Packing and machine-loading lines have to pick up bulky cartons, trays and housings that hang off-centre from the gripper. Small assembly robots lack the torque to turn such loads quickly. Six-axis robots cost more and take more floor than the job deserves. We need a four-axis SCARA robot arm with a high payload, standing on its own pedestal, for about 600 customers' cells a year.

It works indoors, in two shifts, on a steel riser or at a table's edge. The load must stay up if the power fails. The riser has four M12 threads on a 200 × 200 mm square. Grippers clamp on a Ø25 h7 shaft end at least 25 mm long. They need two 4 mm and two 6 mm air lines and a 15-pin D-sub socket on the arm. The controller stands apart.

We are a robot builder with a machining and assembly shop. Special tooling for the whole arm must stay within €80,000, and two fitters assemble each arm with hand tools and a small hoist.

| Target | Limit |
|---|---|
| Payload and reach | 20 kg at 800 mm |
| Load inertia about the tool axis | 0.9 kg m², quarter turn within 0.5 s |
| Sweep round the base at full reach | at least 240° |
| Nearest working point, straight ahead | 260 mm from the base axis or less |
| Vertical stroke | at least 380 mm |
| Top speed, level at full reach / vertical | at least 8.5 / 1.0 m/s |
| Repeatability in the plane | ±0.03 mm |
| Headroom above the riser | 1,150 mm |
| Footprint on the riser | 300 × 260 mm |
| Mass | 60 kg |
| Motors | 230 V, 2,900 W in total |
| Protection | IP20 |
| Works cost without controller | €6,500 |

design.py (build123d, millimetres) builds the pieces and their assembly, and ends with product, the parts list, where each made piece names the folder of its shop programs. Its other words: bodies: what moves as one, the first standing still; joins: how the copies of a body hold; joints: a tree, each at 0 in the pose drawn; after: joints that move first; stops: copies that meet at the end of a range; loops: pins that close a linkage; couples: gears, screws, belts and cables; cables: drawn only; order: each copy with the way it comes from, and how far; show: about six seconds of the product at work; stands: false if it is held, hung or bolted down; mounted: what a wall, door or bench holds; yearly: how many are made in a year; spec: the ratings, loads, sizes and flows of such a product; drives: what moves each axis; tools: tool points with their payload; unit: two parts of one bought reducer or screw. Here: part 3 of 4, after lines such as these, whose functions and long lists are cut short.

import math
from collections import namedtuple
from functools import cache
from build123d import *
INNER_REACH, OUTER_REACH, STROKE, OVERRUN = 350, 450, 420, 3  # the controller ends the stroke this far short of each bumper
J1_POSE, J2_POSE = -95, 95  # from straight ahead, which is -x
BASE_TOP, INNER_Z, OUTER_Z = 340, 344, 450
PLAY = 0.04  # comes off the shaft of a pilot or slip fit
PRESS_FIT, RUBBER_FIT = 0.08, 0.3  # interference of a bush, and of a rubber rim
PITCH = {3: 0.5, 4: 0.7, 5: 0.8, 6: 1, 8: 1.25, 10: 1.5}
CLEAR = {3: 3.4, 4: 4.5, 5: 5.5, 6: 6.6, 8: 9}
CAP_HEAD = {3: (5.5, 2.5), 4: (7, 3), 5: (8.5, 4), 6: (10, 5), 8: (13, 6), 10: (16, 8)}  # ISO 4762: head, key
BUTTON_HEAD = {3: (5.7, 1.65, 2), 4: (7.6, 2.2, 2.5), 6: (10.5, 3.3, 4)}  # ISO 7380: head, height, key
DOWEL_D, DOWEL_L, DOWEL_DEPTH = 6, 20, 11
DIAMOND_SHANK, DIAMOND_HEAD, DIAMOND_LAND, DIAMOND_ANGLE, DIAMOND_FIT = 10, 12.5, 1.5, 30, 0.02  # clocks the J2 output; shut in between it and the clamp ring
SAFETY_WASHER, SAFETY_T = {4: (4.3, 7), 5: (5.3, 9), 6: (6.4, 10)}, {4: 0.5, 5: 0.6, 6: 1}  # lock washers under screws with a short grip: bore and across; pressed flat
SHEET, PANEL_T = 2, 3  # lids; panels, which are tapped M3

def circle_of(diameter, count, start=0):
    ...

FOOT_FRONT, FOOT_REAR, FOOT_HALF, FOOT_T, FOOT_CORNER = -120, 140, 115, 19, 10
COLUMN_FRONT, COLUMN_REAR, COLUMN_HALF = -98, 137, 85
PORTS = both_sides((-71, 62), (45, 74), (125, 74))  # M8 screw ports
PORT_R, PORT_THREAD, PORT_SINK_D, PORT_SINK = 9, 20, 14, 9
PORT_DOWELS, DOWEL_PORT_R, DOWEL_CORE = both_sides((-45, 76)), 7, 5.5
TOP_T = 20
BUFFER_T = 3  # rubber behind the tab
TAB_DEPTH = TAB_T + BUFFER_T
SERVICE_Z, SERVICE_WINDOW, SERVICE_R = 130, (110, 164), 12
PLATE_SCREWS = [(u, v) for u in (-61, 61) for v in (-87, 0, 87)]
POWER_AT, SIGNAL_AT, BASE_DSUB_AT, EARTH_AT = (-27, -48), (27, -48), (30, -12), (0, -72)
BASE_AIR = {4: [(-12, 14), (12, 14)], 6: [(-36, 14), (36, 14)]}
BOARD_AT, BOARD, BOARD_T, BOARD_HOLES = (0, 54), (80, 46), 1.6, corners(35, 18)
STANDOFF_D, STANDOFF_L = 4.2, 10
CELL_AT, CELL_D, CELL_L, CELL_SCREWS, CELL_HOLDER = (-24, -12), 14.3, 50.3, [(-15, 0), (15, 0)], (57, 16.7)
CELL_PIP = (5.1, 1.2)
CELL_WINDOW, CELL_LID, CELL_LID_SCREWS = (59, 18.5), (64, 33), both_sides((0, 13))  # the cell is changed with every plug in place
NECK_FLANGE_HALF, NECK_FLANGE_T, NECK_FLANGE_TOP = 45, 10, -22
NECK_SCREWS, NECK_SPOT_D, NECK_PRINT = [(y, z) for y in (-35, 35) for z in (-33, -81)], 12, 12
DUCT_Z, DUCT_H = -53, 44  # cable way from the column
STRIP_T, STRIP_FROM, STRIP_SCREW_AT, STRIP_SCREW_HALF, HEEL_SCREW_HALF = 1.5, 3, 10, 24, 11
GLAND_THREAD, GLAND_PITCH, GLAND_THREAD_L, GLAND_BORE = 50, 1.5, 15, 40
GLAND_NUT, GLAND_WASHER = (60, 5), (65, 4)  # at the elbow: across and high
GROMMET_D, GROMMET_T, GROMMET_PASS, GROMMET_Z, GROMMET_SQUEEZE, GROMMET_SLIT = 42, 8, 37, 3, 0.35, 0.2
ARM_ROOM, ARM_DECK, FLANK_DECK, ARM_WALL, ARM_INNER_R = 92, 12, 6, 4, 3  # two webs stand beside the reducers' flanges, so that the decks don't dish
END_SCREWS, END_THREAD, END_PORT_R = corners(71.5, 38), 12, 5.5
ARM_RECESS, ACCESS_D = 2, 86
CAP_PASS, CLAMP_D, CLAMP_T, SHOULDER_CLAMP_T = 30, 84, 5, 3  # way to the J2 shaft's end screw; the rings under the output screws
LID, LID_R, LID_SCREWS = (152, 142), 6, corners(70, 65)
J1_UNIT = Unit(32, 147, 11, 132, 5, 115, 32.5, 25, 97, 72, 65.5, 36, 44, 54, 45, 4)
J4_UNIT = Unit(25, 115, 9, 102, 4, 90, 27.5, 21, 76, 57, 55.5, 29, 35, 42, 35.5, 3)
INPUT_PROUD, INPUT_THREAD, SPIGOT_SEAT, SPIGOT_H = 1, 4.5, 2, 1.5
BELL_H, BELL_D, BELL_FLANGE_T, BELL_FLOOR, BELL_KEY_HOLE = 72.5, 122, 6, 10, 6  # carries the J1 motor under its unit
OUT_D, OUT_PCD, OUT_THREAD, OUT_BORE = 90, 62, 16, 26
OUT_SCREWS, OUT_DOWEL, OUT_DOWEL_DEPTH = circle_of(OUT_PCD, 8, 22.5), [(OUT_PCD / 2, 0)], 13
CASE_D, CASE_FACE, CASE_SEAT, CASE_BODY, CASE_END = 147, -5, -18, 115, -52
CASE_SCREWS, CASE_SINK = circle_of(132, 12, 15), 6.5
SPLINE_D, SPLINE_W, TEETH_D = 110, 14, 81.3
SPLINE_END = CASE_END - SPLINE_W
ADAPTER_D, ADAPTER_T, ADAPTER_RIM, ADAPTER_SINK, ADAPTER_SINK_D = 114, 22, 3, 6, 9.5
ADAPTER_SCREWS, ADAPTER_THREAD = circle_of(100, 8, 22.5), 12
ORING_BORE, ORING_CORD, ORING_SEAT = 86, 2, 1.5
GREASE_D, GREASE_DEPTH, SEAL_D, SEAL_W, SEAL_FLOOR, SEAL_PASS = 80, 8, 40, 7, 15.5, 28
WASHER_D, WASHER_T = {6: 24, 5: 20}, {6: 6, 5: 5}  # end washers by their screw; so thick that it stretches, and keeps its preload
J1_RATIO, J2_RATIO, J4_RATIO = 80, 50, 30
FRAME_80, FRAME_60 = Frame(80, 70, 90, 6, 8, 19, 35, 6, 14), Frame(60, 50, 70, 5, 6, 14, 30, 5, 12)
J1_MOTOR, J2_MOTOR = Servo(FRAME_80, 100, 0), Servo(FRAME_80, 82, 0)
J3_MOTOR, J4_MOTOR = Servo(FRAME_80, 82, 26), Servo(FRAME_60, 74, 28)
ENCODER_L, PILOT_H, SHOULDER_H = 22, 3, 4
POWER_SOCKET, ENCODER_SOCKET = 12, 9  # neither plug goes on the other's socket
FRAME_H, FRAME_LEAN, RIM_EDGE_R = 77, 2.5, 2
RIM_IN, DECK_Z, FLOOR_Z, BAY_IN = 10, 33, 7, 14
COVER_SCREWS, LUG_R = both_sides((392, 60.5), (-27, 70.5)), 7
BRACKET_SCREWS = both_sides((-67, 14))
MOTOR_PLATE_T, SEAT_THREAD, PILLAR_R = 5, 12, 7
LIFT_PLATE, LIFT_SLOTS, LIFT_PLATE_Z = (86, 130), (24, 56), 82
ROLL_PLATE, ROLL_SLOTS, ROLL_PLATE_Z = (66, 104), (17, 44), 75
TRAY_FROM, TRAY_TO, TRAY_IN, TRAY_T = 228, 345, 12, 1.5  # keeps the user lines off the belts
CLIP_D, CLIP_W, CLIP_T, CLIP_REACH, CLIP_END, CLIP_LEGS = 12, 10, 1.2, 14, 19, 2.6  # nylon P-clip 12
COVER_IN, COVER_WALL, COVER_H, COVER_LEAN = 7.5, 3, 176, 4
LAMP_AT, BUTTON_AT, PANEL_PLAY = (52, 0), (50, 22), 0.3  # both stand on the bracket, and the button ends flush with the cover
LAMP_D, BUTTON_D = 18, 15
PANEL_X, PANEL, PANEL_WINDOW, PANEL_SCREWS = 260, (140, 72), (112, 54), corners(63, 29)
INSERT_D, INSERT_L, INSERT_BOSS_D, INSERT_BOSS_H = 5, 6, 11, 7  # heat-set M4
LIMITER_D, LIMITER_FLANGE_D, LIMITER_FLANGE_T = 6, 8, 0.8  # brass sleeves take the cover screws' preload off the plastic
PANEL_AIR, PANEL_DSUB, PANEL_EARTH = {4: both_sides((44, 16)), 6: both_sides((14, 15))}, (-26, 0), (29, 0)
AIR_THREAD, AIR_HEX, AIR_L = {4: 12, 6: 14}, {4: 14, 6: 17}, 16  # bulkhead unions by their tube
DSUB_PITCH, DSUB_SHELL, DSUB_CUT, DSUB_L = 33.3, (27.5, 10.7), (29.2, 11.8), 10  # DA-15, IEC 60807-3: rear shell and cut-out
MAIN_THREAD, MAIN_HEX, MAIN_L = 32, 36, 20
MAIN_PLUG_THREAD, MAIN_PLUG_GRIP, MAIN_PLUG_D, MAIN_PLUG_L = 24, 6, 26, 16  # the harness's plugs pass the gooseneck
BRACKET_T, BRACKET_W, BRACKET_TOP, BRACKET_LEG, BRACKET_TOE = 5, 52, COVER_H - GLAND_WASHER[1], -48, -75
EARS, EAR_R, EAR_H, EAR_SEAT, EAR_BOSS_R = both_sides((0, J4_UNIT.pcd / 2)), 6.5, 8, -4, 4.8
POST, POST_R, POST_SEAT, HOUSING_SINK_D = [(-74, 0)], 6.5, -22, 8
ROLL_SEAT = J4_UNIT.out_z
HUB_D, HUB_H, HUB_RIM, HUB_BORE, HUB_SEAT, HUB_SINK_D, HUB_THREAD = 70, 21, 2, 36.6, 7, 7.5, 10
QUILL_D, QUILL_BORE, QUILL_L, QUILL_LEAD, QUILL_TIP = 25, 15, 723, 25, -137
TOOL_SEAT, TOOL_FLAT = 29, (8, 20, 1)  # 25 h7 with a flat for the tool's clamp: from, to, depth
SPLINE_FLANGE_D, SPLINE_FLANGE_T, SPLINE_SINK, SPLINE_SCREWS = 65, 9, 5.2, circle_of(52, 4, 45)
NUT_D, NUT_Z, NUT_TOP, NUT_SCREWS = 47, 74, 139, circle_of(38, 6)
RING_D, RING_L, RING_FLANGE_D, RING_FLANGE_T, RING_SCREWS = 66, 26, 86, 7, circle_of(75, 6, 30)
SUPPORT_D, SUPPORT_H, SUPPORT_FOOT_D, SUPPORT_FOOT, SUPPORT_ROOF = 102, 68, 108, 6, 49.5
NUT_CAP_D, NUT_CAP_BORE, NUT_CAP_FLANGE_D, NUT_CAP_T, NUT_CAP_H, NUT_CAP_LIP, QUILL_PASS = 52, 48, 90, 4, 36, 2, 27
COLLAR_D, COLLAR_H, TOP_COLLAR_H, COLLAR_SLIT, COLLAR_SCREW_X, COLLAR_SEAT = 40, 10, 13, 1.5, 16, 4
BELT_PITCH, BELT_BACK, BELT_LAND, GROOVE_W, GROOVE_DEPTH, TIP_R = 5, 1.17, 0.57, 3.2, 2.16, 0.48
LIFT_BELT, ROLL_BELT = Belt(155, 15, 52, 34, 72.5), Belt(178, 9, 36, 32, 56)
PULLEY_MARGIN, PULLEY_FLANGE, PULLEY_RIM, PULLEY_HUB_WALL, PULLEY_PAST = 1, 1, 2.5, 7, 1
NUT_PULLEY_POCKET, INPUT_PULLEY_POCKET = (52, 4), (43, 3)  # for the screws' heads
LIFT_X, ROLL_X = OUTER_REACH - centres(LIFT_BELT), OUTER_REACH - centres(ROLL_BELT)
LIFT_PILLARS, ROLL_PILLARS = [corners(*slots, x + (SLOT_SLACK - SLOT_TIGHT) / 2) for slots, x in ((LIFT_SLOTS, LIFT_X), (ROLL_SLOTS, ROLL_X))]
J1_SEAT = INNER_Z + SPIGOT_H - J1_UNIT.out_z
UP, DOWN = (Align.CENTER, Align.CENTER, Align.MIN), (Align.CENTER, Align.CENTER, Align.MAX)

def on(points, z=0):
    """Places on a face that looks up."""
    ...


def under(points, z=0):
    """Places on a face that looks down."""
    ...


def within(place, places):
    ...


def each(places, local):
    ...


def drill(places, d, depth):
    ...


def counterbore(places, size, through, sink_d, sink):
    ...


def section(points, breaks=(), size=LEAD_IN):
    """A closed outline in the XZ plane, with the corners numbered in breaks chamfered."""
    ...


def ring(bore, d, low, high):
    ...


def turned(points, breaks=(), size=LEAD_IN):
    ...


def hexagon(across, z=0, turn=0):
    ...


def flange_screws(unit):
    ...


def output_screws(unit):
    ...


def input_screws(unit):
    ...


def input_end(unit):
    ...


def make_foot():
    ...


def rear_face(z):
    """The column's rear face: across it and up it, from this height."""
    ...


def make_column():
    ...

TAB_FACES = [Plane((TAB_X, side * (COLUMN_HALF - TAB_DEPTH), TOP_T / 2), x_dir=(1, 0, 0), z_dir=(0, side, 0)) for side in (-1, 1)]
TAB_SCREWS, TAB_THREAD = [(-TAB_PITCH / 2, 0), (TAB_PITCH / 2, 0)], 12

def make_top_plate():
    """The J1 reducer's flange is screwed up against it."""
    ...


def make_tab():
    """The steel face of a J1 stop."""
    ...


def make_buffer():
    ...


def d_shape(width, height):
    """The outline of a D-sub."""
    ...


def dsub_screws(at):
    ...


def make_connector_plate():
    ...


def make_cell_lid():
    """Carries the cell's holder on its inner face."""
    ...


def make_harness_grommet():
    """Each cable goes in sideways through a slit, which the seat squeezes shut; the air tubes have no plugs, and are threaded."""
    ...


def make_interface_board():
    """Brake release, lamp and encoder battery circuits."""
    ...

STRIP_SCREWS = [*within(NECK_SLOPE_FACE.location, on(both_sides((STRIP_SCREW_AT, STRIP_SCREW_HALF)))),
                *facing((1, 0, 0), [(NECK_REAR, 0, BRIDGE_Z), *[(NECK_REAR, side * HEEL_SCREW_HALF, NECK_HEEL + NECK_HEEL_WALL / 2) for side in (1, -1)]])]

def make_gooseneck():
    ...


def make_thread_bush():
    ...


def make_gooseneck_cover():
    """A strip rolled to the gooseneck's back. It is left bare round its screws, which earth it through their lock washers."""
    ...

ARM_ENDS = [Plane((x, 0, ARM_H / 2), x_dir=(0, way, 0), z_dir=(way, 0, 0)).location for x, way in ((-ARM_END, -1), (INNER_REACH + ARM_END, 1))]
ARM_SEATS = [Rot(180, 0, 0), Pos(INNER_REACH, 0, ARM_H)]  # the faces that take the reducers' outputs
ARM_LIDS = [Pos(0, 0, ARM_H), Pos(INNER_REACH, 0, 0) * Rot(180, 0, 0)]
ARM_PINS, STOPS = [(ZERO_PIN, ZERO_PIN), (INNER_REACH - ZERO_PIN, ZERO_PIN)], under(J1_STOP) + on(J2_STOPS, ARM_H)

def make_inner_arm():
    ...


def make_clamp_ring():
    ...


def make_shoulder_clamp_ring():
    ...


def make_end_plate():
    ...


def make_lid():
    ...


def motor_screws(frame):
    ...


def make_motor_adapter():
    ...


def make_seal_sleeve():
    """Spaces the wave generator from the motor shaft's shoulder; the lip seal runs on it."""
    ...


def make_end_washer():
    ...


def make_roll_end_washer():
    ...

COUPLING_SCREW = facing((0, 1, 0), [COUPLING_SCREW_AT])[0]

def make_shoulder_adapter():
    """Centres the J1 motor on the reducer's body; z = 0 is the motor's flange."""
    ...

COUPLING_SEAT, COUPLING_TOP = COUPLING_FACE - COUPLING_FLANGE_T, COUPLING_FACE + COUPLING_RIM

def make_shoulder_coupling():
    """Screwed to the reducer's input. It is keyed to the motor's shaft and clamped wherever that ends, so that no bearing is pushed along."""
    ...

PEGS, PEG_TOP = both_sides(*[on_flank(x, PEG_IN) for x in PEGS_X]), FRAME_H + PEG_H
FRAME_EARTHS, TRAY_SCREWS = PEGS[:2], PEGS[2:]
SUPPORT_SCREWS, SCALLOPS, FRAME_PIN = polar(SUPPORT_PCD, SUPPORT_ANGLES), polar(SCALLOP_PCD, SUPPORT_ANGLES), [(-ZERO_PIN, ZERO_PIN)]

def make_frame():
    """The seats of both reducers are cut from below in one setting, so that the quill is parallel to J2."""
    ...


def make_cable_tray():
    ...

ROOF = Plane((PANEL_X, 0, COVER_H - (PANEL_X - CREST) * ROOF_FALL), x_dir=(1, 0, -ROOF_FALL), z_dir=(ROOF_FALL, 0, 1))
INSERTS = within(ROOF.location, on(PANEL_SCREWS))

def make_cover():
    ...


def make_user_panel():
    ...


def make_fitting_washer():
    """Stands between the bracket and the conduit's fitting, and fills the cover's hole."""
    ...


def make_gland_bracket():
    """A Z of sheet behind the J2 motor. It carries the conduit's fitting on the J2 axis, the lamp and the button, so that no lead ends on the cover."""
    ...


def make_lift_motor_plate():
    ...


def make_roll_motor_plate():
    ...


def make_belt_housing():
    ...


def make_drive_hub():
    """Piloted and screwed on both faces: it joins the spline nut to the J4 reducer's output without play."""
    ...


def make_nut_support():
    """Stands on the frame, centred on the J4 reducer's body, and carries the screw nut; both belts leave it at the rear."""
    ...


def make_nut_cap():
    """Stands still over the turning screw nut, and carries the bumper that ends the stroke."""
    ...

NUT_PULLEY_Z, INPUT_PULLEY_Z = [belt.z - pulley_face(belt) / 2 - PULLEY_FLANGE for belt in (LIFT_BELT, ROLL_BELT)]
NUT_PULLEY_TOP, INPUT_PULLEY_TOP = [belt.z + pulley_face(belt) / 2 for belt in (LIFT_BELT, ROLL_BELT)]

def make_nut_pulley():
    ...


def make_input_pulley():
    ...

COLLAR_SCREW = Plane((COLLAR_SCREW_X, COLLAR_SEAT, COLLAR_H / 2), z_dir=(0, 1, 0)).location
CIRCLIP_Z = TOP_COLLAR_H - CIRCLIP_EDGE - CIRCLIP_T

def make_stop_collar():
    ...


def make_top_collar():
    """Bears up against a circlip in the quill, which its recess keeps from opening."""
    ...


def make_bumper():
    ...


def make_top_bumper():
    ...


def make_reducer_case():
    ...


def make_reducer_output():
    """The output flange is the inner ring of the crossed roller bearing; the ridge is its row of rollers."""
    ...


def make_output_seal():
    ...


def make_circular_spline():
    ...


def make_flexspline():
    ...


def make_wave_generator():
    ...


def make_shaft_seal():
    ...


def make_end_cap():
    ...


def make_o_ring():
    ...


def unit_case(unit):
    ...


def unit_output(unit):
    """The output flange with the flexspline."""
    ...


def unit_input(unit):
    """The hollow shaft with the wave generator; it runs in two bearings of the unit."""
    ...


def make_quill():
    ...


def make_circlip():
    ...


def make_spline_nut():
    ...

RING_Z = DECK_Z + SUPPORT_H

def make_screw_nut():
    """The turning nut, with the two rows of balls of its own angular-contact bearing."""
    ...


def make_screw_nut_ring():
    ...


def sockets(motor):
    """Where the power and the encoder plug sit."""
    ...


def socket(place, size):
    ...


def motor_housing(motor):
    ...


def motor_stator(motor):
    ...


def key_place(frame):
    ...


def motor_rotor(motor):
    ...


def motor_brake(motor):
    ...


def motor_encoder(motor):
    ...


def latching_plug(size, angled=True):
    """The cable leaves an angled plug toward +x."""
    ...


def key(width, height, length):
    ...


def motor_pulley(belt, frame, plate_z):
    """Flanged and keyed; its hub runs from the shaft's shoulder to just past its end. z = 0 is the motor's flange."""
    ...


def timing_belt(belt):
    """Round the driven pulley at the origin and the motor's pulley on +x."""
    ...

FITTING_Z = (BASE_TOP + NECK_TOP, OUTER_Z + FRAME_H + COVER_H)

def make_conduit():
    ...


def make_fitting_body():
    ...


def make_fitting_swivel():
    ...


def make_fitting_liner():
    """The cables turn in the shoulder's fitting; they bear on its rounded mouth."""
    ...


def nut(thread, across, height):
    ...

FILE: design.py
def air_union(tube):
    with BuildPart() as union:
        extrude(hexagon(AIR_HEX[tube]), 3)
        revolve(section([(0, -AIR_L), (AIR_THREAD[tube] / 2, -AIR_L), (AIR_THREAD[tube] / 2, 6), (tube / 2 + 1.5, 6), (tube / 2 + 1.5, 7), (tube / 2 + 3.5, 7), (tube / 2 + 3.5, 8.5), (0, 8.5)]), Axis.Z)
        Hole(tube / 2 + 0.05)
    return union.part


DSUB_REAR = under([(0, 0)], -DSUB_L)[0]


def make_user_socket():
    """A feed-through, with a latching header at its rear."""
    with BuildPart() as dsub:
        with BuildSketch():
            RectangleRounded(39.2, 12.5, 1)
        extrude(amount=1)
        extrude(d_shape(25.6, 8), 6.5)
        extrude(d_shape(*DSUB_SHELL), -DSUB_L)
        socket(DSUB_REAR, ENCODER_SOCKET)
        drill(on([(2.74 * (k - (n - 1) / 2), y) for n, y in ((8, -1.42), (7, 1.42)) for k in range(n)], 6.5), 1.1, 4)
        drill(on(dsub_screws((0, 0)), 1), 3.2, 1)
    return dsub.part


def make_jack_post():
    """Holds a D-sub to its panel, and takes the locking screw of the plug."""
    with BuildPart() as post:
        extrude(hexagon(5, turn=30), 5)
        Cylinder(1.5, PANEL_T + 1, align=DOWN)
        drill([Pos(0, 0, 5)], 3, 4)
    return post.part


def main_socket(coding):
    """A feed-through; the angle of its key tells power from encoders."""
    with BuildPart() as body:
        extrude(hexagon(MAIN_HEX), 4)
        revolve(section([(0, -MAIN_L), (MAIN_THREAD / 2, -MAIN_L), (MAIN_THREAD / 2, 4), (15, 4), (15, 17), (13, 17), (13, 6), (0, 6)], (1, 4)), Axis.Z)
        with Locations(*on(circle_of(20, 14) + circle_of(11, 8) + circle_of(4, 2), 6)):
            Cylinder(0.8, 7, align=UP)
        with Locations(Rot(0, 0, coding) * Pos(0, 12.5, 6)):
            Box(2.5, 2, 11, align=UP)
        drill(under([(0, 0)], -MAIN_L), MAIN_PLUG_THREAD, MAIN_PLUG_GRIP + 2)
    return body.part


def make_main_plug():
    """Keyed like its socket; the coupling ring and the contacts are drawn as one"""
    return turned([(0, -MAIN_PLUG_GRIP), (MAIN_PLUG_THREAD / 2, -MAIN_PLUG_GRIP), (MAIN_PLUG_THREAD / 2, 0), (MAIN_PLUG_D / 2, 0), (MAIN_PLUG_D / 2, MAIN_PLUG_L), (0, MAIN_PLUG_L)], (1, 4))


def make_lamp():
    with BuildPart() as lamp:
        Cylinder(LAMP_D / 2, 13 + GLAND_WASHER[1], align=UP)
        fillet(lamp.faces().sort_by(Axis.Z)[-1].edges(), 7)
        Cylinder(AIR_THREAD[6] / 2, AIR_L, align=DOWN)
    return lamp.part


def make_release_button():
    return turned([(0, -AIR_L), (AIR_THREAD[4] / 2, -AIR_L), (AIR_THREAD[4] / 2, 0), (BUTTON_D / 2, 0), (BUTTON_D / 2, 2), (4.5, 2), (4.5, GLAND_WASHER[1]), (0, GLAND_WASHER[1])], (4, 6))


CELL_Z = 5 + CELL_D / 2


CELL_PLACE = Pos(-CELL_L / 2, 0, CELL_Z) * Rot(0, 90, 0)


def make_cell_holder():
    """Polarised: its plus contact lies in a notch that only the cell's pip enters, so a reversed cell doesn't seat."""
    with BuildPart() as holder:
        Box(*CELL_HOLDER, CELL_Z + 3, align=UP)
        with Locations(CELL_PLACE):
            Cylinder(CELL_D / 2, CELL_L - CELL_PIP[1], align=UP, mode=Mode.SUBTRACT)
            Box(CELL_PIP[0] + 1.5, CELL_PIP[0] + 1, CELL_L, align=UP, mode=Mode.SUBTRACT)
        with Locations((0, 0, CELL_Z - 2)):
            Box(CELL_L / 2, 2 * CELL_D, CELL_D, align=UP, mode=Mode.SUBTRACT)  # room for fingers
        counterbore(on(CELL_SCREWS, CELL_Z), 3, CELL_Z, 6.5, CELL_Z - 3)
    return holder.part


def make_cell():
    return turned([(0, 0), (CELL_D / 2, 0), (CELL_D / 2, CELL_L - CELL_PIP[1]), (CELL_PIP[0] / 2, CELL_L - CELL_PIP[1]), (CELL_PIP[0] / 2, CELL_L), (0, CELL_L)], (1, 2), 0.4)


LUG_T, LUG_L, LOCK_T = 0.8, 18, 0.9


def make_ring_terminal():
    with BuildPart() as terminal:
        Cylinder(4, LUG_T, align=UP)
        Box(LUG_L / 2, 4, LUG_T, align=(Align.MIN, Align.CENTER, Align.MIN))
        with BuildSketch(Plane.YZ.offset(LUG_L / 2 - 1)):
            with Locations((0, 2.5)):
                Circle(2.4)
        extrude(amount=LUG_L / 2 + 1)
        drill([Pos(0, 0, LUG_T)], 4.3, LUG_T)
    return terminal.part


CLIP_Z = CLIP_D / 2 + CLIP_T


def make_cable_clip():
    """The screw is at the origin, and the loop on +y; the legs are drawn shut"""
    with BuildPart() as clip:
        with BuildSketch(Plane.YZ):
            with Locations((CLIP_REACH - CLIP_END, 0)):
                Rectangle(CLIP_END, CLIP_LEGS, align=(Align.MIN, Align.MIN))
            with Locations((CLIP_REACH, CLIP_Z)):
                Circle(CLIP_Z)
                Circle(CLIP_D / 2, mode=Mode.SUBTRACT)
        extrude(amount=CLIP_W / 2, both=True)
        drill([Pos(0, 0, CLIP_LEGS)], 4.4, CLIP_LEGS)
    return clip.part


# fasteners
@cache
def cap_screw(size, length):
    head, across = CAP_HEAD[size]
    with BuildPart() as screw:
        revolve(section([(0, -length), (size / 2, -length), (size / 2, 0), (head / 2, 0), (head / 2, size), (0, size)], (1, 4), size / 10), Axis.Z)
        extrude(hexagon(across, size), -0.55 * size, mode=Mode.SUBTRACT)
    return screw.part


@cache
def button_screw(size, length):
    head, height, across = BUTTON_HEAD[size]
    with BuildPart() as screw:
        revolve(section([(0, -length), (size / 2, -length), (size / 2, 0), (head / 2, 0), (head / 2, 0.15 * height), (0.43 * head, 0.55 * height), (0.24 * head, height), (0, height)], (1,), size / 10), Axis.Z)
        extrude(hexagon(across, height), -0.6 * height, mode=Mode.SUBTRACT)
    return screw.part


def make_cover_sleeve():
    """The screw draws it down on the frame, and its flange holds the cover; the knurl is drawn smooth"""
    with BuildPart() as sleeve:
        revolve(section(ring(CLEAR[4], LIMITER_D + PRESS_FIT, 0, COVER_WALL), (1,), 0.3), Axis.Z)
        revolve(section(ring(CLEAR[4], LIMITER_FLANGE_D, COVER_WALL, COVER_WALL + LIMITER_FLANGE_T)), Axis.Z)
    return sleeve.part


def safety_washer(size):
    """The ribs are drawn smooth"""
    return turned(ring(*SAFETY_WASHER[size], 0, SAFETY_T[size]))


def make_dowel():
    return turned(ring(0, DOWEL_D, 0, DOWEL_L), (1, 2), 0.6)


def make_diamond_pin():
    """z = 0 is the joint face. The head bears on two lands, toward +x and -x: it sets the angle, and takes up 0.08 along y, toward the pilot."""
    r, slope = (DOWEL_D - PLAY) / 2, math.tan(math.radians(DIAMOND_ANGLE))
    across = DIAMOND_LAND / 2 + slope * math.sqrt(r**2 - (DIAMOND_LAND / 2) ** 2)
    with BuildPart() as pin:
        with BuildSketch():
            Polygon((across / slope, 0), (0, across), (-across / slope, 0), (0, -across), align=None)
        extrude(amount=DIAMOND_HEAD)
        revolve(section(ring(0, 2 * r, 0, DIAMOND_HEAD), (2,), 1), Axis.Z, mode=Mode.INTERSECT)
        revolve(section(ring(0, DOWEL_D + DIAMOND_FIT, -DIAMOND_SHANK, 0), (1,), 0.6), Axis.Z)
    return pin.part


# ================================================================ where everything stands
INNER = Rot(0, 0, 180 + J1_POSE) * Pos(0, 0, INNER_Z)
OUTER = INNER * Pos(INNER_REACH, 0, OUTER_Z - INNER_Z) * Rot(0, 0, J2_POSE)
NOSE, RIM = OUTER * Pos(OUTER_REACH, 0, 0), OUTER * Pos(0, 0, FRAME_H)
TOP, NECK, ARCH = Pos(0, 0, BASE_TOP - TOP_T), Pos(0, 0, BASE_TOP), Rot(0, 0, 180 + J1_POSE)
SERVICE, USER = rear_face(SERVICE_Z).location, RIM * ROOF.location
SHAFT_DOWN = Rot(180, 0, 0)
SHOULDER, SHOULDER_OUT, WRIST = Pos(0, 0, J1_SEAT), INNER * Pos(0, 0, J1_SEAT - INNER_Z), NOSE * Pos(0, 0, ROLL_SEAT) * SHAFT_DOWN  # the hollow units
CASE, OUTPUT = OUTER * Pos(0, 0, CASE_SEAT) * SHAFT_DOWN, INNER * ARM_SEATS[1] * Pos(0, 0, -ARM_RECESS) * SHAFT_DOWN  # the J2 unit
ADAPTER = CASE * Pos(0, 0, SPLINE_END)
MOTORS = [SHOULDER * Pos(0, 0, -BELL_H), ADAPTER * Pos(0, 0, -ADAPTER_T) * Rot(0, 0, -90),
          OUTER * Pos(LIFT_X, 0, LIFT_PLATE_Z + MOTOR_PLATE_T) * Rot(0, 0, 90) * SHAFT_DOWN, OUTER * Pos(ROLL_X, 0, ROLL_PLATE_Z + MOTOR_PLATE_T) * Rot(0, 0, -90) * SHAFT_DOWN]
SERVOS = [J1_MOTOR, J2_MOTOR, J3_MOTOR, J4_MOTOR]
PLUG_TURNS = [(180, 0), (180, 180), (180, 180), (0, 0)]
PLUGS = [place * at * Rot(0, 0, turn) for place, motor, turns in zip(MOTORS, SERVOS, PLUG_TURNS) for at, turn in zip(sockets(motor), turns)]
END_WASHERS = [CASE * Pos(0, 0, CASE_END), *[place * Pos(0, 0, motor.frame.shaft_l + PULLEY_PAST) for place, motor in zip(MOTORS[2:], SERVOS[2:])]]

PLATE_SEATS = within(OUTER, on(LIFT_PILLARS, LIFT_PLATE_Z + MOTOR_PLATE_T) + on(ROLL_PILLARS, ROLL_PLATE_Z + MOTOR_PLATE_T))
QUILL, SPLINE_NUT, NUT_CAP = NOSE * Pos(0, 0, QUILL_TIP), NOSE * Pos(0, 0, -HUB_H), NOSE * Pos(0, 0, RING_Z + RING_FLANGE_T)
COLLARS = [QUILL * Location((0, 0, z), turn) for z, turn in ((TOOL_SEAT, -120), (QUILL_L - TOP_COLLAR_H, -40))]
FITTINGS = [Pos(0, 0, FITTING_Z[0]), OUTER * Pos(0, 0, FITTING_Z[1] - OUTER_Z)]
GROMMETS = [Plane((COLUMN_REAR, 0, BASE_TOP + DUCT_Z), x_dir=(0, 0, -1), z_dir=(1, 0, 0)).location * SHAFT_DOWN, FITTINGS[1] * Pos(0, 0, GROMMET_Z)]
AIR = {tube: within(SERVICE, on(BASE_AIR[tube], PANEL_T)) + within(USER, on(PANEL_AIR[tube], PANEL_T)) for tube in AIR_THREAD}
DSUBS = [SERVICE * Pos(*BASE_DSUB_AT, PANEL_T), USER * Pos(*PANEL_DSUB, PANEL_T)]
MAINS = within(SERVICE, on([POWER_AT, SIGNAL_AT], PANEL_T))
MAIN_PLUGS, USER_PLUGS = each(MAINS, under([(0, 0)], -MAIN_L)), each(DSUBS, [DSUB_REAR])
LAMP, BUTTON = within(RIM, on([LAMP_AT, BUTTON_AT], BRACKET_TOP))
BOARD_PLACE = SERVICE * Pos(*BOARD_AT, PANEL_T - STANDOFF_L) * Rot(0, 180, 0)
HATCH = SERVICE * Pos(*CELL_AT, PANEL_T)
HOLDER = HATCH * Rot(0, 180, 0)
STUDS = [SERVICE * Pos(*EARTH_AT, 0) * Rot(0, 180, 0) * Rot(0, 0, 90), USER * Pos(*PANEL_EARTH, 0) * SHAFT_DOWN]
FRAME_LUGS = [OUTER * Location((*point, PEG_TOP), turn) for point, turn in zip(FRAME_EARTHS, (0, 180))]
TABS = within(TOP, [face.location for face in TAB_FACES])
TRAY_SEATS = [OUTER * Location((*point, PEG_TOP + TRAY_T), 180 * (point[1] > 0)) for point in TRAY_SCREWS]  # the first two also hold the clips
STRIP_SEATS = each(within(NECK, STRIP_SCREWS), [Pos(0, 0, STRIP_T)])
SHEET_SEATS = each(within(INNER, ARM_ENDS), on(END_SCREWS, SHEET)) + each(within(INNER, ARM_LIDS), on(LID_SCREWS, SHEET))
SPLINE_SEATS, SERVICE_SEATS = within(SPLINE_NUT, under(SPLINE_SCREWS, SPLINE_SINK - SPLINE_FLANGE_T)), within(SERVICE, on(PLATE_SCREWS, PANEL_T))
LIFT_MOTOR_SEATS = within(MOTORS[2], under(motor_screws(FRAME_80), -FRAME_80.flange))


def sunk(places, depth):
    return each(places, [Pos(0, 0, -depth)])


if __name__ == "__main__":
    end_plate, lid, tab, buffer, dowel, washer = make_end_plate(), make_lid(), make_tab(), make_buffer(), make_dowel(), make_end_washer()
    fitting, swivel, terminal, user_socket, jack_post = make_fitting_body(), make_fitting_swivel(), make_ring_terminal(), make_user_socket(), make_jack_post()
    power_plug, encoder_plug, user_plug, main_plug = latching_plug(POWER_SOCKET), latching_plug(ENCODER_SOCKET), latching_plug(ENCODER_SOCKET, angled=False), make_main_plug()
    union_4, union_6, grommet, clip = air_union(4), air_union(6), make_harness_grommet(), make_cable_clip()
    nut_4, nut_12, nut_14, nut_32 = nut(4, 7, 3.2), nut(AIR_THREAD[4], AIR_HEX[4], 4), nut(AIR_THREAD[6], AIR_HEX[6], 4), nut(MAIN_THREAD, MAIN_HEX, 5)
    key_6, standoff, washer_5 = key(FRAME_80.key, FRAME_80.key, FRAME_80.key_l), turned(ring(3, STANDOFF_D, 0, STANDOFF_L)), turned(ring(5.3, 10, 0, 1))
    insert, lock_washer = turned(ring(4, INSERT_D, -INSERT_L, 0)), turned(ring(4.1, 7.6, 0, LOCK_T))
    sleeve, safety_4, safety_5, safety_6 = make_cover_sleeve(), safety_washer(4), safety_washer(5), safety_washer(6)
    assembly = Compound(children=[
        Location() * make_foot(),  # Foot-1
        Pos(0, 0, FOOT_T) * make_column(),  # Column-1
        TOP * make_top_plate(),  # Top plate-1
        *[p * buffer for p in TABS],  # Buffer
        *[p * tab for p in sunk(TABS, -BUFFER_T)],  # Tab
        SERVICE * make_connector_plate(),  # Connector plate-1
        HATCH * make_cell_lid(),  # Cell lid-1
        *[p * grommet for p in GROMMETS],  # Harness grommet
        BOARD_PLACE * make_interface_board(),  # Interface board-1
        NECK * make_gooseneck(),  # Gooseneck-1
        FITTINGS[0] * make_thread_bush(),  # Thread bush-1
        NECK * make_gooseneck_cover(),  # Gooseneck cover-1
        INNER * make_inner_arm(),  # Inner arm-1
        INNER * Pos(0, 0, ARM_DECK) * make_shoulder_clamp_ring(),  # Shoulder clamp ring-1
        OUTPUT * Pos(0, 0, ARM_DECK - ARM_RECESS) * make_clamp_ring(),  # Clamp ring-1
        *[p * end_plate for p in within(INNER, ARM_ENDS)],  # End plate
        *[p * lid for p in within(INNER, ARM_LIDS)],  # Lid
        OUTER * make_frame(),  # Frame-1
        OUTER * Pos(0, 0, PEG_TOP) * make_cable_tray(),  # Cable tray-1
        RIM * make_cover(),  # Cover-1
        USER * make_user_panel(),  # User panel-1
        RIM * make_gland_bracket(),  # Gland bracket-1
        RIM * Pos(0, 0, BRACKET_TOP) * make_fitting_washer(),  # Fitting washer-1
        NOSE * make_belt_housing(),  # Belt housing-1
        OUTER * Pos(LIFT_X, 0, LIFT_PLATE_Z) * make_lift_motor_plate(),  # Lift motor plate-1
        OUTER * Pos(ROLL_X, 0, ROLL_PLATE_Z) * make_roll_motor_plate(),  # Roll motor plate-1
        MOTORS[0] * make_shoulder_adapter(),  # Shoulder adapter-1
        MOTORS[0] * make_shoulder_coupling(),  # Shoulder coupling-1
        ADAPTER * make_motor_adapter(),  # Motor adapter-1
        MOTORS[1] * Pos(0, 0, SHOULDER_H) * make_seal_sleeve(),  # Seal sleeve-1
        *[p * washer for p in END_WASHERS[:2]],  # End washer
        END_WASHERS[2] * make_roll_end_washer(),  # Roll end washer-1
        NOSE * make_drive_hub(),  # Drive hub-1
        NOSE * Pos(0, 0, DECK_Z) * make_nut_support(),  # Nut support-1
        NUT_CAP * make_nut_cap(),  # Nut cap-1
        NOSE * Pos(0, 0, NUT_PULLEY_Z) * make_nut_pulley(),  # Nut pulley-1
        NOSE * Pos(0, 0, INPUT_PULLEY_Z) * make_input_pulley(),  # Input pulley-1
        COLLARS[0] * make_stop_collar(),  # Stop collar-1
        COLLARS[1] * make_top_collar(),  # Top collar-1
        COLLARS[0] * Pos(0, 0, COLLAR_H) * make_bumper(),  # Bumper-1
        NUT_CAP * Pos(0, 0, NUT_CAP_H) * make_top_bumper(),  # Top bumper-1
        SHOULDER * unit_case(J1_UNIT),  # J1 reducer case-1
        SHOULDER_OUT * unit_output(J1_UNIT),  # J1 reducer output-1
        SHOULDER * unit_input(J1_UNIT),  # J1 reducer input-1
        CASE * make_reducer_case(),  # J2 reducer case-1
        CASE * make_circular_spline(),  # J2 circular spline-1
        CASE * Pos(0, 0, CASE_FACE) * SHAFT_DOWN * make_output_seal(),  # J2 output seal-1
        OUTPUT * make_reducer_output(),  # J2 output bearing-1
        OUTPUT * make_flexspline(),  # J2 flexspline-1
        MOTORS[1] * Pos(0, 0, ADAPTER_T - SPLINE_END) * make_wave_generator(),  # J2 wave generator-1
        OUTPUT * Pos(0, 0, -1) * make_end_cap(),  # End cap-1
        ADAPTER * Pos(0, 0, -SEAL_FLOOR) * make_shaft_seal(),  # Shaft seal-1
        ADAPTER * Pos(0, 0, -ORING_SEAT / 2) * make_o_ring(),  # O-ring-1
        WRIST * unit_case(J4_UNIT),  # J4 reducer case-1
        WRIST * unit_output(J4_UNIT),  # J4 reducer output-1
        WRIST * unit_input(J4_UNIT),  # J4 reducer input-1
        QUILL * make_quill(),  # Quill-1
        COLLARS[1] * Pos(0, 0, CIRCLIP_Z) * make_circlip(),  # Circlip-1
        SPLINE_NUT * make_spline_nut(),  # Spline nut-1
        NOSE * make_screw_nut(),  # Screw nut-1
        NOSE * make_screw_nut_ring(),  # Screw nut ring-1
        MOTORS[0] * motor_housing(J1_MOTOR),  # J1 motor housing-1
        MOTORS[0] * motor_stator(J1_MOTOR),  # J1 stator-1
        MOTORS[0] * motor_rotor(J1_MOTOR),  # J1 rotor-1
        MOTORS[0] * motor_encoder(J1_MOTOR),  # J1 encoder-1
        MOTORS[1] * motor_housing(J2_MOTOR),  # J2 motor housing-1
        MOTORS[1] * motor_stator(J2_MOTOR),  # J2 stator-1
        MOTORS[1] * motor_rotor(J2_MOTOR),  # J2 rotor-1
        MOTORS[1] * motor_encoder(J2_MOTOR),  # J2 encoder-1
        MOTORS[2] * motor_housing(J3_MOTOR),  # J3 motor housing-1
        MOTORS[2] * motor_stator(J3_MOTOR),  # J3 stator-1
        MOTORS[2] * motor_rotor(J3_MOTOR),  # J3 rotor-1
        MOTORS[2] * motor_brake(J3_MOTOR),  # J3 brake-1
        MOTORS[2] * motor_encoder(J3_MOTOR),  # J3 encoder-1
        MOTORS[3] * motor_housing(J4_MOTOR),  # J4 motor housing-1
        MOTORS[3] * motor_stator(J4_MOTOR),  # J4 stator-1
        MOTORS[3] * motor_rotor(J4_MOTOR),  # J4 rotor-1
        MOTORS[3] * motor_brake(J4_MOTOR),  # J4 brake-1
        MOTORS[3] * motor_encoder(J4_MOTOR),  # J4 encoder-1
        *[p * power_plug for p in PLUGS[::2]],  # Power plug
        *[p * encoder_plug for p in PLUGS[1::2]],  # Encoder plug
        *[p * key_6 for p in each(MOTORS[:3], [key_place(FRAME_80).location])],  # Key 6
        MOTORS[3] * key_place(FRAME_60).location * key(FRAME_60.key, FRAME_60.key, FRAME_60.key_l),  # Key 5-1
        MOTORS[2] * motor_pulley(LIFT_BELT, FRAME_80, LIFT_PLATE_Z),  # Lift motor pulley-1
        MOTORS[3] * motor_pulley(ROLL_BELT, FRAME_60, ROLL_PLATE_Z),  # Roll motor pulley-1
        NOSE * Pos(0, 0, LIFT_BELT.z) * Rot(0, 0, 180) * timing_belt(LIFT_BELT),  # Lift belt-1
        NOSE * Pos(0, 0, ROLL_BELT.z) * Rot(0, 0, 180) * timing_belt(ROLL_BELT),  # Roll belt-1
        ARCH * make_conduit(),  # Conduit-1
        *[p * fitting for p in FITTINGS],  # Conduit fitting
        *[p * swivel for p in FITTINGS],  # Conduit swivel
        FITTINGS[0] * make_fitting_liner(),  # Fitting liner-1
        RIM * Pos(0, 0, BRACKET_TOP - BRACKET_T - GLAND_NUT[1]) * nut(GLAND_THREAD, *GLAND_NUT),  # Fitting nut-1
        MAINS[0] * main_socket(0),  # Power socket-1
        MAINS[1] * main_socket(80),  # Encoder socket-1
        MAIN_PLUGS[0] * main_plug,  # Harness power plug-1
        MAIN_PLUGS[1] * main_plug,  # Harness encoder plug-1
        *[p * nut_32 for p in sunk(MAINS, PANEL_T + 5)],  # Socket nut
        *[p * user_socket for p in DSUBS],  # User socket
        *[p * user_plug for p in USER_PLUGS],  # User plug
        *[p * jack_post for p in each(DSUBS, on(dsub_screws((0, 0)), 1))],  # Jack post
        *[p * union_4 for p in AIR[4]],  # Air union 4
        *[p * union_6 for p in AIR[6]],  # Air union 6
        LAMP * make_lamp(),  # Lamp-1
        BUTTON * make_release_button(),  # Brake release button-1
        *[p * nut_12 for p in sunk(AIR[4], PANEL_T + 4) + sunk([BUTTON], BRACKET_T + 4)],  # Panel nut M12
        *[p * nut_14 for p in sunk(AIR[6], PANEL_T + 4)],  # Panel nut M14
        LAMP * Pos(0, 0, -BRACKET_T - 4) * nut_14,  # Lamp nut-1
        HOLDER * make_cell_holder(),  # Cell holder-1
        HOLDER * CELL_PLACE * make_cell(),  # Encoder cell-1
        *[p * clip for p in TRAY_SEATS[:2]],  # Cable clip
        *[p * terminal for p in STUDS + FRAME_LUGS],  # Earth terminal
        *[p * lock_washer for p in sunk(STUDS + FRAME_LUGS, -LUG_T) + STRIP_SEATS],  # Earth washer
        *[p * insert for p in within(RIM, INSERTS)],  # Panel insert
        *[p * standoff for p in within(BOARD_PLACE, on(BOARD_HOLES, -STANDOFF_L))],  # Standoff
        *[p * sleeve for p in within(RIM, on(COVER_SCREWS))],  # Cover sleeve
        *[p * dowel for p in on(PORT_DOWELS, FOOT_T - DOWEL_L / 2) + on(PORT_DOWELS, BASE_TOP - TOP_T - DOWEL_L / 2)],  # Dowel
        INNER * ARM_SEATS[1] * Location((*OUT_DOWEL[0], -ARM_RECESS), 90) * make_diamond_pin(),  # Diamond pin-1
        *[p * safety_6 for p in LIFT_MOTOR_SEATS],  # Lock washer M6
        *[p * safety_5 for p in SHEET_SEATS + SPLINE_SEATS],  # Lock washer M5
        *[p * safety_4 for p in SERVICE_SEATS + TRAY_SEATS[2:]],  # Lock washer M4
        *[p * cap_screw(8, 25) for p in under(PORTS, PORT_SINK) + on(PORTS, BASE_TOP - PORT_SINK)],  # Column screw
        *[p * cap_screw(5, 25) for p in within(SHOULDER, under(flange_screws(J1_UNIT), -BELL_FLANGE_T))],  # Shoulder reducer screw
        *[p * cap_screw(5, 20) for p in within(INNER, on(output_screws(J1_UNIT), ARM_DECK + SHOULDER_CLAMP_T))],  # Shoulder output screw
        *[p * cap_screw(4, 10) for p in within(MOTORS[0], under(input_screws(J1_UNIT), COUPLING_SEAT))],  # Coupling screw
        MOTORS[0] * COUPLING_SCREW * cap_screw(4, 12),  # Coupling clamp screw-1
        *[p * cap_screw(8, 30) for p in within(OUTPUT, on(OUT_SCREWS, ARM_DECK - ARM_RECESS + CLAMP_T))],  # Output screw
        *[p * cap_screw(6, 20) for p in within(CASE, on(CASE_SCREWS, CASE_FACE - CASE_SINK))],  # Reducer screw
        *[p * cap_screw(5, 25) for p in within(ADAPTER, under(ADAPTER_SCREWS, ADAPTER_SINK - ADAPTER_T))],  # Adapter screw
        *[p * cap_screw(6, 16) for p in each(MOTORS[:2], under(motor_screws(FRAME_80), -FRAME_80.flange))],  # Motor screw
        *[p * cap_screw(6, 16) for p in sunk(END_WASHERS[:2], -WASHER_T[6])],  # Shaft end screw
        END_WASHERS[2] * Pos(0, 0, WASHER_T[5]) * cap_screw(5, 16),  # Roll end screw-1
        *[p * cap_screw(6, 14) for p in sunk(LIFT_MOTOR_SEATS, -SAFETY_T[6])],  # Lift motor screw
        *[p * cap_screw(5, 12) for p in within(MOTORS[3], under(motor_screws(FRAME_60), -FRAME_60.flange))],  # Roll motor screw
        *[p * washer_5 for p in PLATE_SEATS],  # Plate washer
        *[p * cap_screw(5, 16) for p in sunk(PLATE_SEATS, -1)],  # Plate screw
        *[p * cap_screw(4, 20) for p in within(WRIST, on([at for at in flange_screws(J4_UNIT) if abs(at[0]) > 1], J4_UNIT.flange_t))],  # Roll reducer screw
        *[p * cap_screw(4, 16) for p in within(NOSE, on(SUPPORT_SCREWS, DECK_Z + SUPPORT_FOOT))],  # Support screw
        *[p * cap_screw(5, 20) for p in within(NUT_CAP, on(RING_SCREWS, NUT_CAP_T))],  # Ring screw
        *[p * button_screw(6, 16) for p in within(NOSE, under(NUT_SCREWS, NUT_PULLEY_Z + NUT_PULLEY_POCKET[1]))],  # Nut pulley screw
        *[p * cap_screw(3, 8) for p in within(NOSE, on(input_screws(J4_UNIT), INPUT_PULLEY_TOP - INPUT_PULLEY_POCKET[1]))],  # Input pulley screw
        *[p * cap_screw(4, 12) for p in within(NOSE, under(output_screws(J4_UNIT), -HUB_SEAT))],  # Hub screw
        *[p * cap_screw(5, 12) for p in sunk(SPLINE_SEATS, -SAFETY_T[5])],  # Spline nut screw
        *[p * cap_screw(4, 35) for p in within(NOSE, under(EARS, EAR_SEAT))],  # Ear screw
        NOSE * under(POST, POST_SEAT)[0] * cap_screw(4, 30),  # Post screw-1
        *[p * cap_screw(4, 12) for p in each(COLLARS, [COLLAR_SCREW])],  # Collar screw
        *[p * cap_screw(4, 12) for p in within(RIM, on(COVER_SCREWS, COVER_WALL + LIMITER_FLANGE_T))],  # Cover screw
        *[p * cap_screw(5, 14) for p in within(RIM, on(BRACKET_SCREWS, BRACKET_T))],  # Bracket screw
        *[p * cap_screw(5, 12) for p in sunk(SHEET_SEATS, -SAFETY_T[5])],  # Arm screw
        *[p * cap_screw(10, 12) for p in within(INNER, STOPS)],  # Stop screw
        *[p * cap_screw(6, 20) for p in within(rear_face(BASE_TOP).location, on(NECK_SCREWS, NECK_FLANGE_T))],  # Gooseneck screw
        *[p * cap_screw(4, 10) for p in sunk(STRIP_SEATS, -LOCK_T)],  # Strip screw
        *[p * button_screw(4, 16) for p in each(TABS, on(TAB_SCREWS, TAB_DEPTH))],  # Tab screw
        *[p * button_screw(4, 10) for p in sunk(SERVICE_SEATS, -SAFETY_T[4])],  # Connector plate screw
        *[p * button_screw(4, 8) for p in within(USER, on(PANEL_SCREWS, PANEL_T))],  # Panel screw
        *[p * button_screw(4, 12) for p in sunk(TRAY_SEATS[:2], -CLIP_LEGS) + sunk(TRAY_SEATS[2:], -SAFETY_T[4])],  # Tray screw
        *[p * button_screw(4, 10) for p in each(STUDS, under([(0, 0)], -PANEL_T)) + sunk(FRAME_LUGS, -LUG_T - LOCK_T)],  # Earth screw
        *[p * nut_4 for p in sunk(STUDS, -LUG_T - LOCK_T)],  # Earth nut
        *[p * button_screw(3, 6) for p in within(BOARD_PLACE, on(BOARD_HOLES, BOARD_T)) + within(HOLDER, on(CELL_SCREWS, 3)) + within(HATCH, on(CELL_LID_SCREWS, PANEL_T))],  # Small screw
    ])


# ================================================================ the product
WHITE, TEAL, ZINC = "#f0f0f0 paint", "#1fa3ab paint", "zinc steel"
WROUGHT, EXTRUDED, CAST, SHEET_STEEL, PLATE_STEEL = "aluminium 6061-T6", "aluminium 6063-T6", "aluminium A356", "steel DC01", "mild steel S235"
SHEET_ALUMINIUM, STAINLESS, NBR = "aluminium 5052-H32", "stainless steel 303", "rubber NBR"
MADE = {
    "Foot": (WROUGHT, WHITE), "Column": (EXTRUDED, WHITE), "Top plate": (WROUGHT, WHITE), "Tab": (SHEET_STEEL, WHITE), "Connector plate": (SHEET_STEEL, ZINC),
    "Interface board": ("FR4", "green plastic"), "Gooseneck": (CAST, WHITE), "Gooseneck cover": (SHEET_STEEL, WHITE), "Inner arm": (EXTRUDED, WHITE),
    "End plate": (SHEET_ALUMINIUM, WHITE), "Lid": (SHEET_ALUMINIUM, WHITE), "Frame": (CAST, WHITE), "Cover": ("PC-ABS", "#f0f0f0 plastic"), "User panel": (SHEET_STEEL, WHITE),
    "Gland bracket": (PLATE_STEEL, ZINC), "Belt housing": (CAST, TEAL), "Lift motor plate": (PLATE_STEEL, ZINC), "Roll motor plate": (PLATE_STEEL, ZINC),
    "Motor adapter": (WROUGHT, "aluminium"), "Seal sleeve": ("steel C45", "steel"), "End washer": (PLATE_STEEL, ZINC), "Roll end washer": (PLATE_STEEL, ZINC),
    "Drive hub": ("steel C45", "blackened steel"), "Nut cap": (WROUGHT, "aluminium"), "Nut support": (WROUGHT, "aluminium"), "Nut pulley": (WROUGHT, "aluminium"),
    "Input pulley": (WROUGHT, "aluminium"), "Stop collar": (STAINLESS, "stainless steel"), "Bumper": (NBR, "#3a3a3a rubber"),
    "Clamp ring": (PLATE_STEEL, ZINC), "Fitting washer": (PLATE_STEEL, WHITE), "Cell lid": (SHEET_STEEL, ZINC), "Harness grommet": (NBR, "black rubber"),
    "Shoulder adapter": (WROUGHT, "aluminium"), "Shoulder coupling": ("steel C45", "blackened steel"), "Shoulder clamp ring": (PLATE_STEEL, ZINC), "Buffer": (NBR, "black rubber"),
    "Top collar": (STAINLESS, "stainless steel"), "Top bumper": (NBR, "#3a3a3a rubber"), "Thread bush": (STAINLESS, "stainless steel"), "Cable tray": (SHEET_ALUMINIUM, "aluminium"),
}
# The cap screws of drives and stops are class 12.9. Screws go in with medium thread locker; those at plastic have a nylon patch instead, those that earth a lock washer.
# The nut pulley's button heads are class 10.9. The screws of the inner arm's sheets, the connector plate, the tray's front and
# the spline nut have a short grip, and also a ribbed lock washer. So have the J3 motor's, which end flush with its plate, above the belt.
STANDARD = {
    "Column screw": "ISO4762 M8x25", "Output screw": "ISO4762 M8x30", "Reducer screw": "ISO4762 M6x20", "Adapter screw": "ISO4762 M5x25", "Motor screw": "ISO4762 M6x16",
    "Shoulder reducer screw": "ISO4762 M5x25", "Shoulder output screw": "ISO4762 M5x20", "Coupling screw": "ISO4762 M4x10", "Coupling clamp screw": "ISO4762 M4x12",
    "Shaft end screw": "ISO4762 M6x16", "Roll end screw": "ISO4762 M5x16", "Lift motor screw": "ISO4762 M6x14", "Roll motor screw": "ISO4762 M5x12", "Plate washer": "ISO7089 M5",
    "Plate screw": "ISO4762 M5x16", "Roll reducer screw": "ISO4762 M4x20", "Support screw": "ISO4762 M4x16", "Ring screw": "ISO4762 M5x20", "Nut pulley screw": "ISO7380 M6x16",
    "Input pulley screw": "ISO4762 M3x8", "Hub screw": "ISO4762 M4x12", "Spline nut screw": "ISO4762 M5x12", "Ear screw": "ISO4762 M4x35", "Post screw": "ISO4762 M4x30",
    "Collar screw": "ISO4762 M4x12", "Cover screw": "ISO4762 M4x12", "Bracket screw": "ISO4762 M5x14", "Arm screw": "ISO4762 M5x12", "Stop screw": "ISO4762 M10x12",
    "Gooseneck screw": "ISO4762 M6x20", "Strip screw": "ISO4762 M4x10", "Tab screw": "ISO7380 M4x16", "Connector plate screw": "ISO7380 M4x10", "Panel screw": "ISO7380 M4x8",
    "Tray screw": "ISO7380 M4x12", "Earth screw": "ISO7380 M4x10", "Earth nut": "ISO4032 M4", "Panel insert": "INSERT M4x6", "Small screw": "ISO7380 M3x6", "Dowel": "ISO2338 6x20",
    "Standoff": "STANDOFF M3x10", "O-ring": "ORING 86x2",
}
PLATED = ("Arm screw", "Stop screw", "Cover screw", "Strip screw", "Tab screw", "Panel screw", "Connector plate screw", "Gooseneck screw", "Ear screw", "Collar screw", "Earth screw", "Small screw")
FINE_PITCH = {12: 1, 14: 1, MAIN_PLUG_THREAD: 1, MAIN_THREAD: 1.5, GLAND_THREAD: GLAND_PITCH}


def xyz(vector):
    return [round(v, 3) for v in vector]


def thread(places, d, length, male=False):
    return [{"male": male, "d": d, "pitch": (PITCH | FINE_PITCH)[d], "from": xyz(p.position), "to": xyz((p * Pos(0, 0, -length)).position)} for p in places]


def stem(d, length):
    return thread([Location()], d, length, male=True)


def bought(name, material, finish, grams, threads=(), **more):
    return {"bought": name, "material": material, "finish": finish, "grams": grams, **({"threads": threads} if threads else {}), **more}


def made(name):
    material, finish = MADE[name]
    return {"folder": name.lower().replace(" ", "_"), "material": material, "finish": finish}


def cup_unit_parts(axis, ratio):
    name = f"strain wave reducer unit, size 32, {ratio}:1, with crossed roller output bearing"
    return {f"{axis} reducer case": bought(name, "steel", "steel", 1150), f"{axis} output seal": bought(name, NBR, "black rubber", 20),
            f"{axis} circular spline": bought(name, "steel", "blackened steel", 420, thread(under(ADAPTER_SCREWS, SPLINE_END), 5, SPLINE_W - 2)),
            f"{axis} output bearing": bought(name, "bearing steel", "steel", 1100, thread(on(OUT_SCREWS), 8, OUT_THREAD)),
            f"{axis} flexspline": bought(name, "steel", "steel", 130), f"{axis} wave generator": bought(name, "steel", "steel", 380)}


def hollow_unit_parts(axis, unit, ratio, torque, grams):
    """Sold sealed and greased; grams are those of case, output and input."""
    name = f"hollow-shaft strain wave reducer, size {unit.size}, {ratio}:1, {torque} N m, bore {unit.bore}, with crossed roller output bearing"
    threads = {"case": (), "output": thread(on(output_screws(unit), unit.out_z), unit.screw, 1.5 * unit.screw), "input": thread(under(input_screws(unit), input_end(unit)), unit.in_screw, INPUT_THREAD)}
    return {f"{axis} reducer {part}": bought(name, "steel", "steel", mass, threads[part]) for part, mass in zip(threads, grams)}

def motor_parts(axis, motor, watts, grams):
    f = motor.frame
    name = f"{axis} AC servo motor 230 V {watts} W, frame {f.size}, with absolute encoder" + " and 24 V spring brake" * bool(motor.brake)
    parts = {"motor housing": ("aluminium", "black paint", 0.22), "stator": ("steel", "copper", 0.46), "rotor": ("steel", "steel", 0.25), "encoder": ("PBT-GF30", "black plastic", 0.07)}
    pieces = {f"{axis} {part}": bought(name, material, finish, round(grams * share)) for part, (material, finish, share) in parts.items()}
    pieces[f"{axis} rotor"]["threads"] = thread([Pos(0, 0, f.shaft_l)], f.screw, 14)
    return pieces | ({f"{axis} brake": bought(name, "steel", "dark grey paint", round(grams * 0.28))} if motor.brake else {})


def pulley_part(belt, frame, grams):
    return bought(f"timing pulley HTD 5M, {belt.driver} teeth, bore {frame.shaft} keyed", "aluminium", "aluminium", grams)


def belt_part(belt, grams):
    return bought(f"timing belt HTD {belt.teeth * BELT_PITCH}-5M-{belt.width}", "rubber CR", "black rubber", grams)


SCREW_UNIT = "ball screw spline 25 x 25, hardened and ground, its nut in a two-row ball bearing"
FITTING, SIGNAL_LAMP = "swivel conduit fitting M50 x 1.5", "signal lamp 14 mm, LED, 24 V 0.5 W"
MAIN_THREADS = stem(MAIN_THREAD, MAIN_L) + thread(under([(0, 0)], -MAIN_L), MAIN_PLUG_THREAD, MAIN_PLUG_GRIP + 2)
REDUCERS = {"J1": hollow_unit_parts("J1", J1_UNIT, J1_RATIO, 118, (3060, 900, 400)), "J2": cup_unit_parts("J2", J2_RATIO), "J4": hollow_unit_parts("J4", J4_UNIT, J4_RATIO, 27, (1430, 420, 200))}
MOTOR_PARTS = {"J1": motor_parts("J1", J1_MOTOR, 1000, 2900), "J2": motor_parts("J2", J2_MOTOR, 750, 2200), "J3": motor_parts("J3", J3_MOTOR, 750, 2200), "J4": motor_parts("J4", J4_MOTOR, 400, 1250)}
UNITS = {name: part for parts in (*REDUCERS.values(), *MOTOR_PARTS.values()) for name, part in parts.items()} | {
    "End cap": bought("end cover seal EC 26 x 6.5", "rubber NBR", "black rubber", 5),
    "Shaft seal": bought("shaft seal 25 x 40 x 7", "rubber NBR", "black rubber", 9),
    "Quill": bought(SCREW_UNIT, "bearing steel", "steel", 1700),
    "Circlip": bought("shaft circlip DIN 471 25 x 1.2, groove 23.9 x 1.3", "spring steel", "blackened steel", 1.8),
    "Screw nut": bought(SCREW_UNIT, "bearing steel", "steel", 560, thread(under(NUT_SCREWS, NUT_Z), 6, 10)),
    "Screw nut ring": bought(SCREW_UNIT, "bearing steel", "steel", 440),
    "Spline nut": bought("flanged ball spline nut 25, hardened and ground", "bearing steel", "steel", 540),  # sold in a matched set with the quill; listed apart as it is fitted first
    "Power plug": bought("latching motor plug 250 V 16 A", "PA6", "black plastic", 12),
    "Encoder plug": bought("latching signal plug 50 V 3 A", "PA6", "black plastic", 9),
    "Key 6": bought("parallel key DIN 6885 A 6 x 6 x 14", "steel", "steel", 4),
    "Key 5": bought("parallel key DIN 6885 A 5 x 5 x 12", "steel", "steel", 2),
    "Lift motor pulley": pulley_part(LIFT_BELT, FRAME_80, 115),
    "Roll motor pulley": pulley_part(ROLL_BELT, FRAME_60, 80),
    "Lift belt": belt_part(LIFT_BELT, 48),
    "Roll belt": belt_part(ROLL_BELT, 33),
    "Conduit": bought("corrugated conduit PA12, NW 48", "PA12", "#1c1c1c plastic", 190),
    "Conduit fitting": bought(FITTING, "brass", "nickel", 340, stem(GLAND_THREAD, GLAND_THREAD_L)),
    "Conduit swivel": bought(FITTING, "brass", "nickel", 110),
    "Fitting liner": bought("insulating bush for conduit fitting M50", "PA6", "black plastic", 4),
    "Cable clip": bought("nylon P-clip 12 mm, 10 wide, M4, black", "PA6", "black plastic", 1, flexible=True),
    "Fitting nut": bought("lock nut M50 x 1.5", "brass", "nickel", 48, thread([Pos(0, 0, GLAND_NUT[1])], GLAND_THREAD, GLAND_NUT[1])),
    "Jack post": bought("D-sub jack post M3", "brass", "nickel", 1, stem(3, PANEL_T + 1)),
    "Diamond pin": bought("diamond locating pin, shank 6 p6 x 10, head 5.96 x 12.5, hardened", "steel", "steel", 4),
    "Cover sleeve": bought("flanged compression limiter sleeve M4, knurled, 6 x 3, flange 8 x 0.8", "brass", "nickel", 0.6),
    "Lock washer M4": bought("ribbed conical lock washer M4, 4.3 x 7 x 0.5", "spring steel", ZINC, 0.1),
    "Lock washer M5": bought("ribbed conical lock washer M5, 5.3 x 9 x 0.6", "spring steel", ZINC, 0.2),
    "Lock washer M6": bought("ribbed conical lock washer M6, 6.4 x 10 x 1", "spring steel", ZINC, 0.4),
    "Earth washer": bought("spring lock washer M4, DIN 127 B, 4.1 x 7.6 x 0.9", "steel", ZINC, 0.2),
    "Power socket": bought("circular feed-through connector M32, 24 pins, 250 V 16 A", "zinc", "nickel", 90, MAIN_THREADS),
    "Encoder socket": bought("circular feed-through connector M32, 24 pins, 50 V 3 A", "zinc", "nickel", 90, MAIN_THREADS),
    "Harness power plug": bought("keyed circular plug M24, 24 pins, 250 V 16 A", "PA6", "black plastic", 25, stem(MAIN_PLUG_THREAD, MAIN_PLUG_GRIP)),
    "Harness encoder plug": bought("keyed circular plug M24, 24 pins, 50 V 3 A", "PA6", "black plastic", 25, stem(MAIN_PLUG_THREAD, MAIN_PLUG_GRIP)),
    "Socket nut": bought("lock nut M32 x 1.5", "brass", "nickel", 14, thread([Pos(0, 0, 5)], MAIN_THREAD, 5)),
    "User socket": bought("D-sub feed-through socket DA-15, 24 V 1 A", "steel", ZINC, 11),
    "User plug": bought("latching signal plug, 15 pins, 24 V 1 A", "PA6", "black plastic", 5),
    "Air union 4": bought("push-in bulkhead union 4 mm", "brass", "nickel", 16, stem(AIR_THREAD[4], AIR_L)),
    "Air union 6": bought("push-in bulkhead union 6 mm", "brass", "nickel", 22, stem(AIR_THREAD[6], AIR_L)),
    "Lamp": bought(SIGNAL_LAMP, "PC", "#e8c832 plastic", 9, stem(AIR_THREAD[6], AIR_L)),
    "Lamp nut": bought(SIGNAL_LAMP, "brass", "nickel", 3, thread([Pos(0, 0, 4)], AIR_THREAD[6], 4)),
    "Brake release button": bought("panel push button 24 V 2 A", "brass", "nickel", 10, stem(AIR_THREAD[4], AIR_L)),
    "Panel nut M12": bought("panel nut M12 x 1", "brass", "nickel", 2, thread([Pos(0, 0, 4)], AIR_THREAD[4], 4)),
    "Panel nut M14": bought("panel nut M14 x 1", "brass", "nickel", 3, thread([Pos(0, 0, 4)], AIR_THREAD[6], 4)),
    "Cell holder": bought("polarised battery holder 1 x AA with leads", "PP", "black plastic", 6),
    "Encoder cell": bought("primary cell ER14505 (AA) 3.6 V", "steel", "#6a4aa0 plastic", 18),
    "Earth terminal": bought("ring terminal M4", "copper", "tin", 1),
}


def copies(name, *numbers):
    return [f"{name}-{k}" for k in numbers or (1,)]


def run(name, first, last):
    return copies(name, *range(first, last + 1))


def one_of(*names):
    return [f"{name}-1" for name in names]


def standing(axis):
    """What doesn't turn of a motor in the outer arm."""
    return one_of(*[name for name in MOTOR_PARTS[axis] if "rotor" not in name])


BODIES = {
    "base": one_of("Foot"),
    "inner arm": [*one_of("Inner arm", "J1 reducer output", "J2 output bearing", "J2 flexspline", "Shoulder clamp ring", "Clamp ring", "End cap"), *copies("End plate", 1, 2), *copies("Lid", 1, 2),
                  "Diamond pin-1", *run("Shoulder output screw", 1, 12), *run("Output screw", 1, 8), *run("Arm screw", 1, 16), *run("Lock washer M5", 1, 16), *run("Stop screw", 1, 3)],
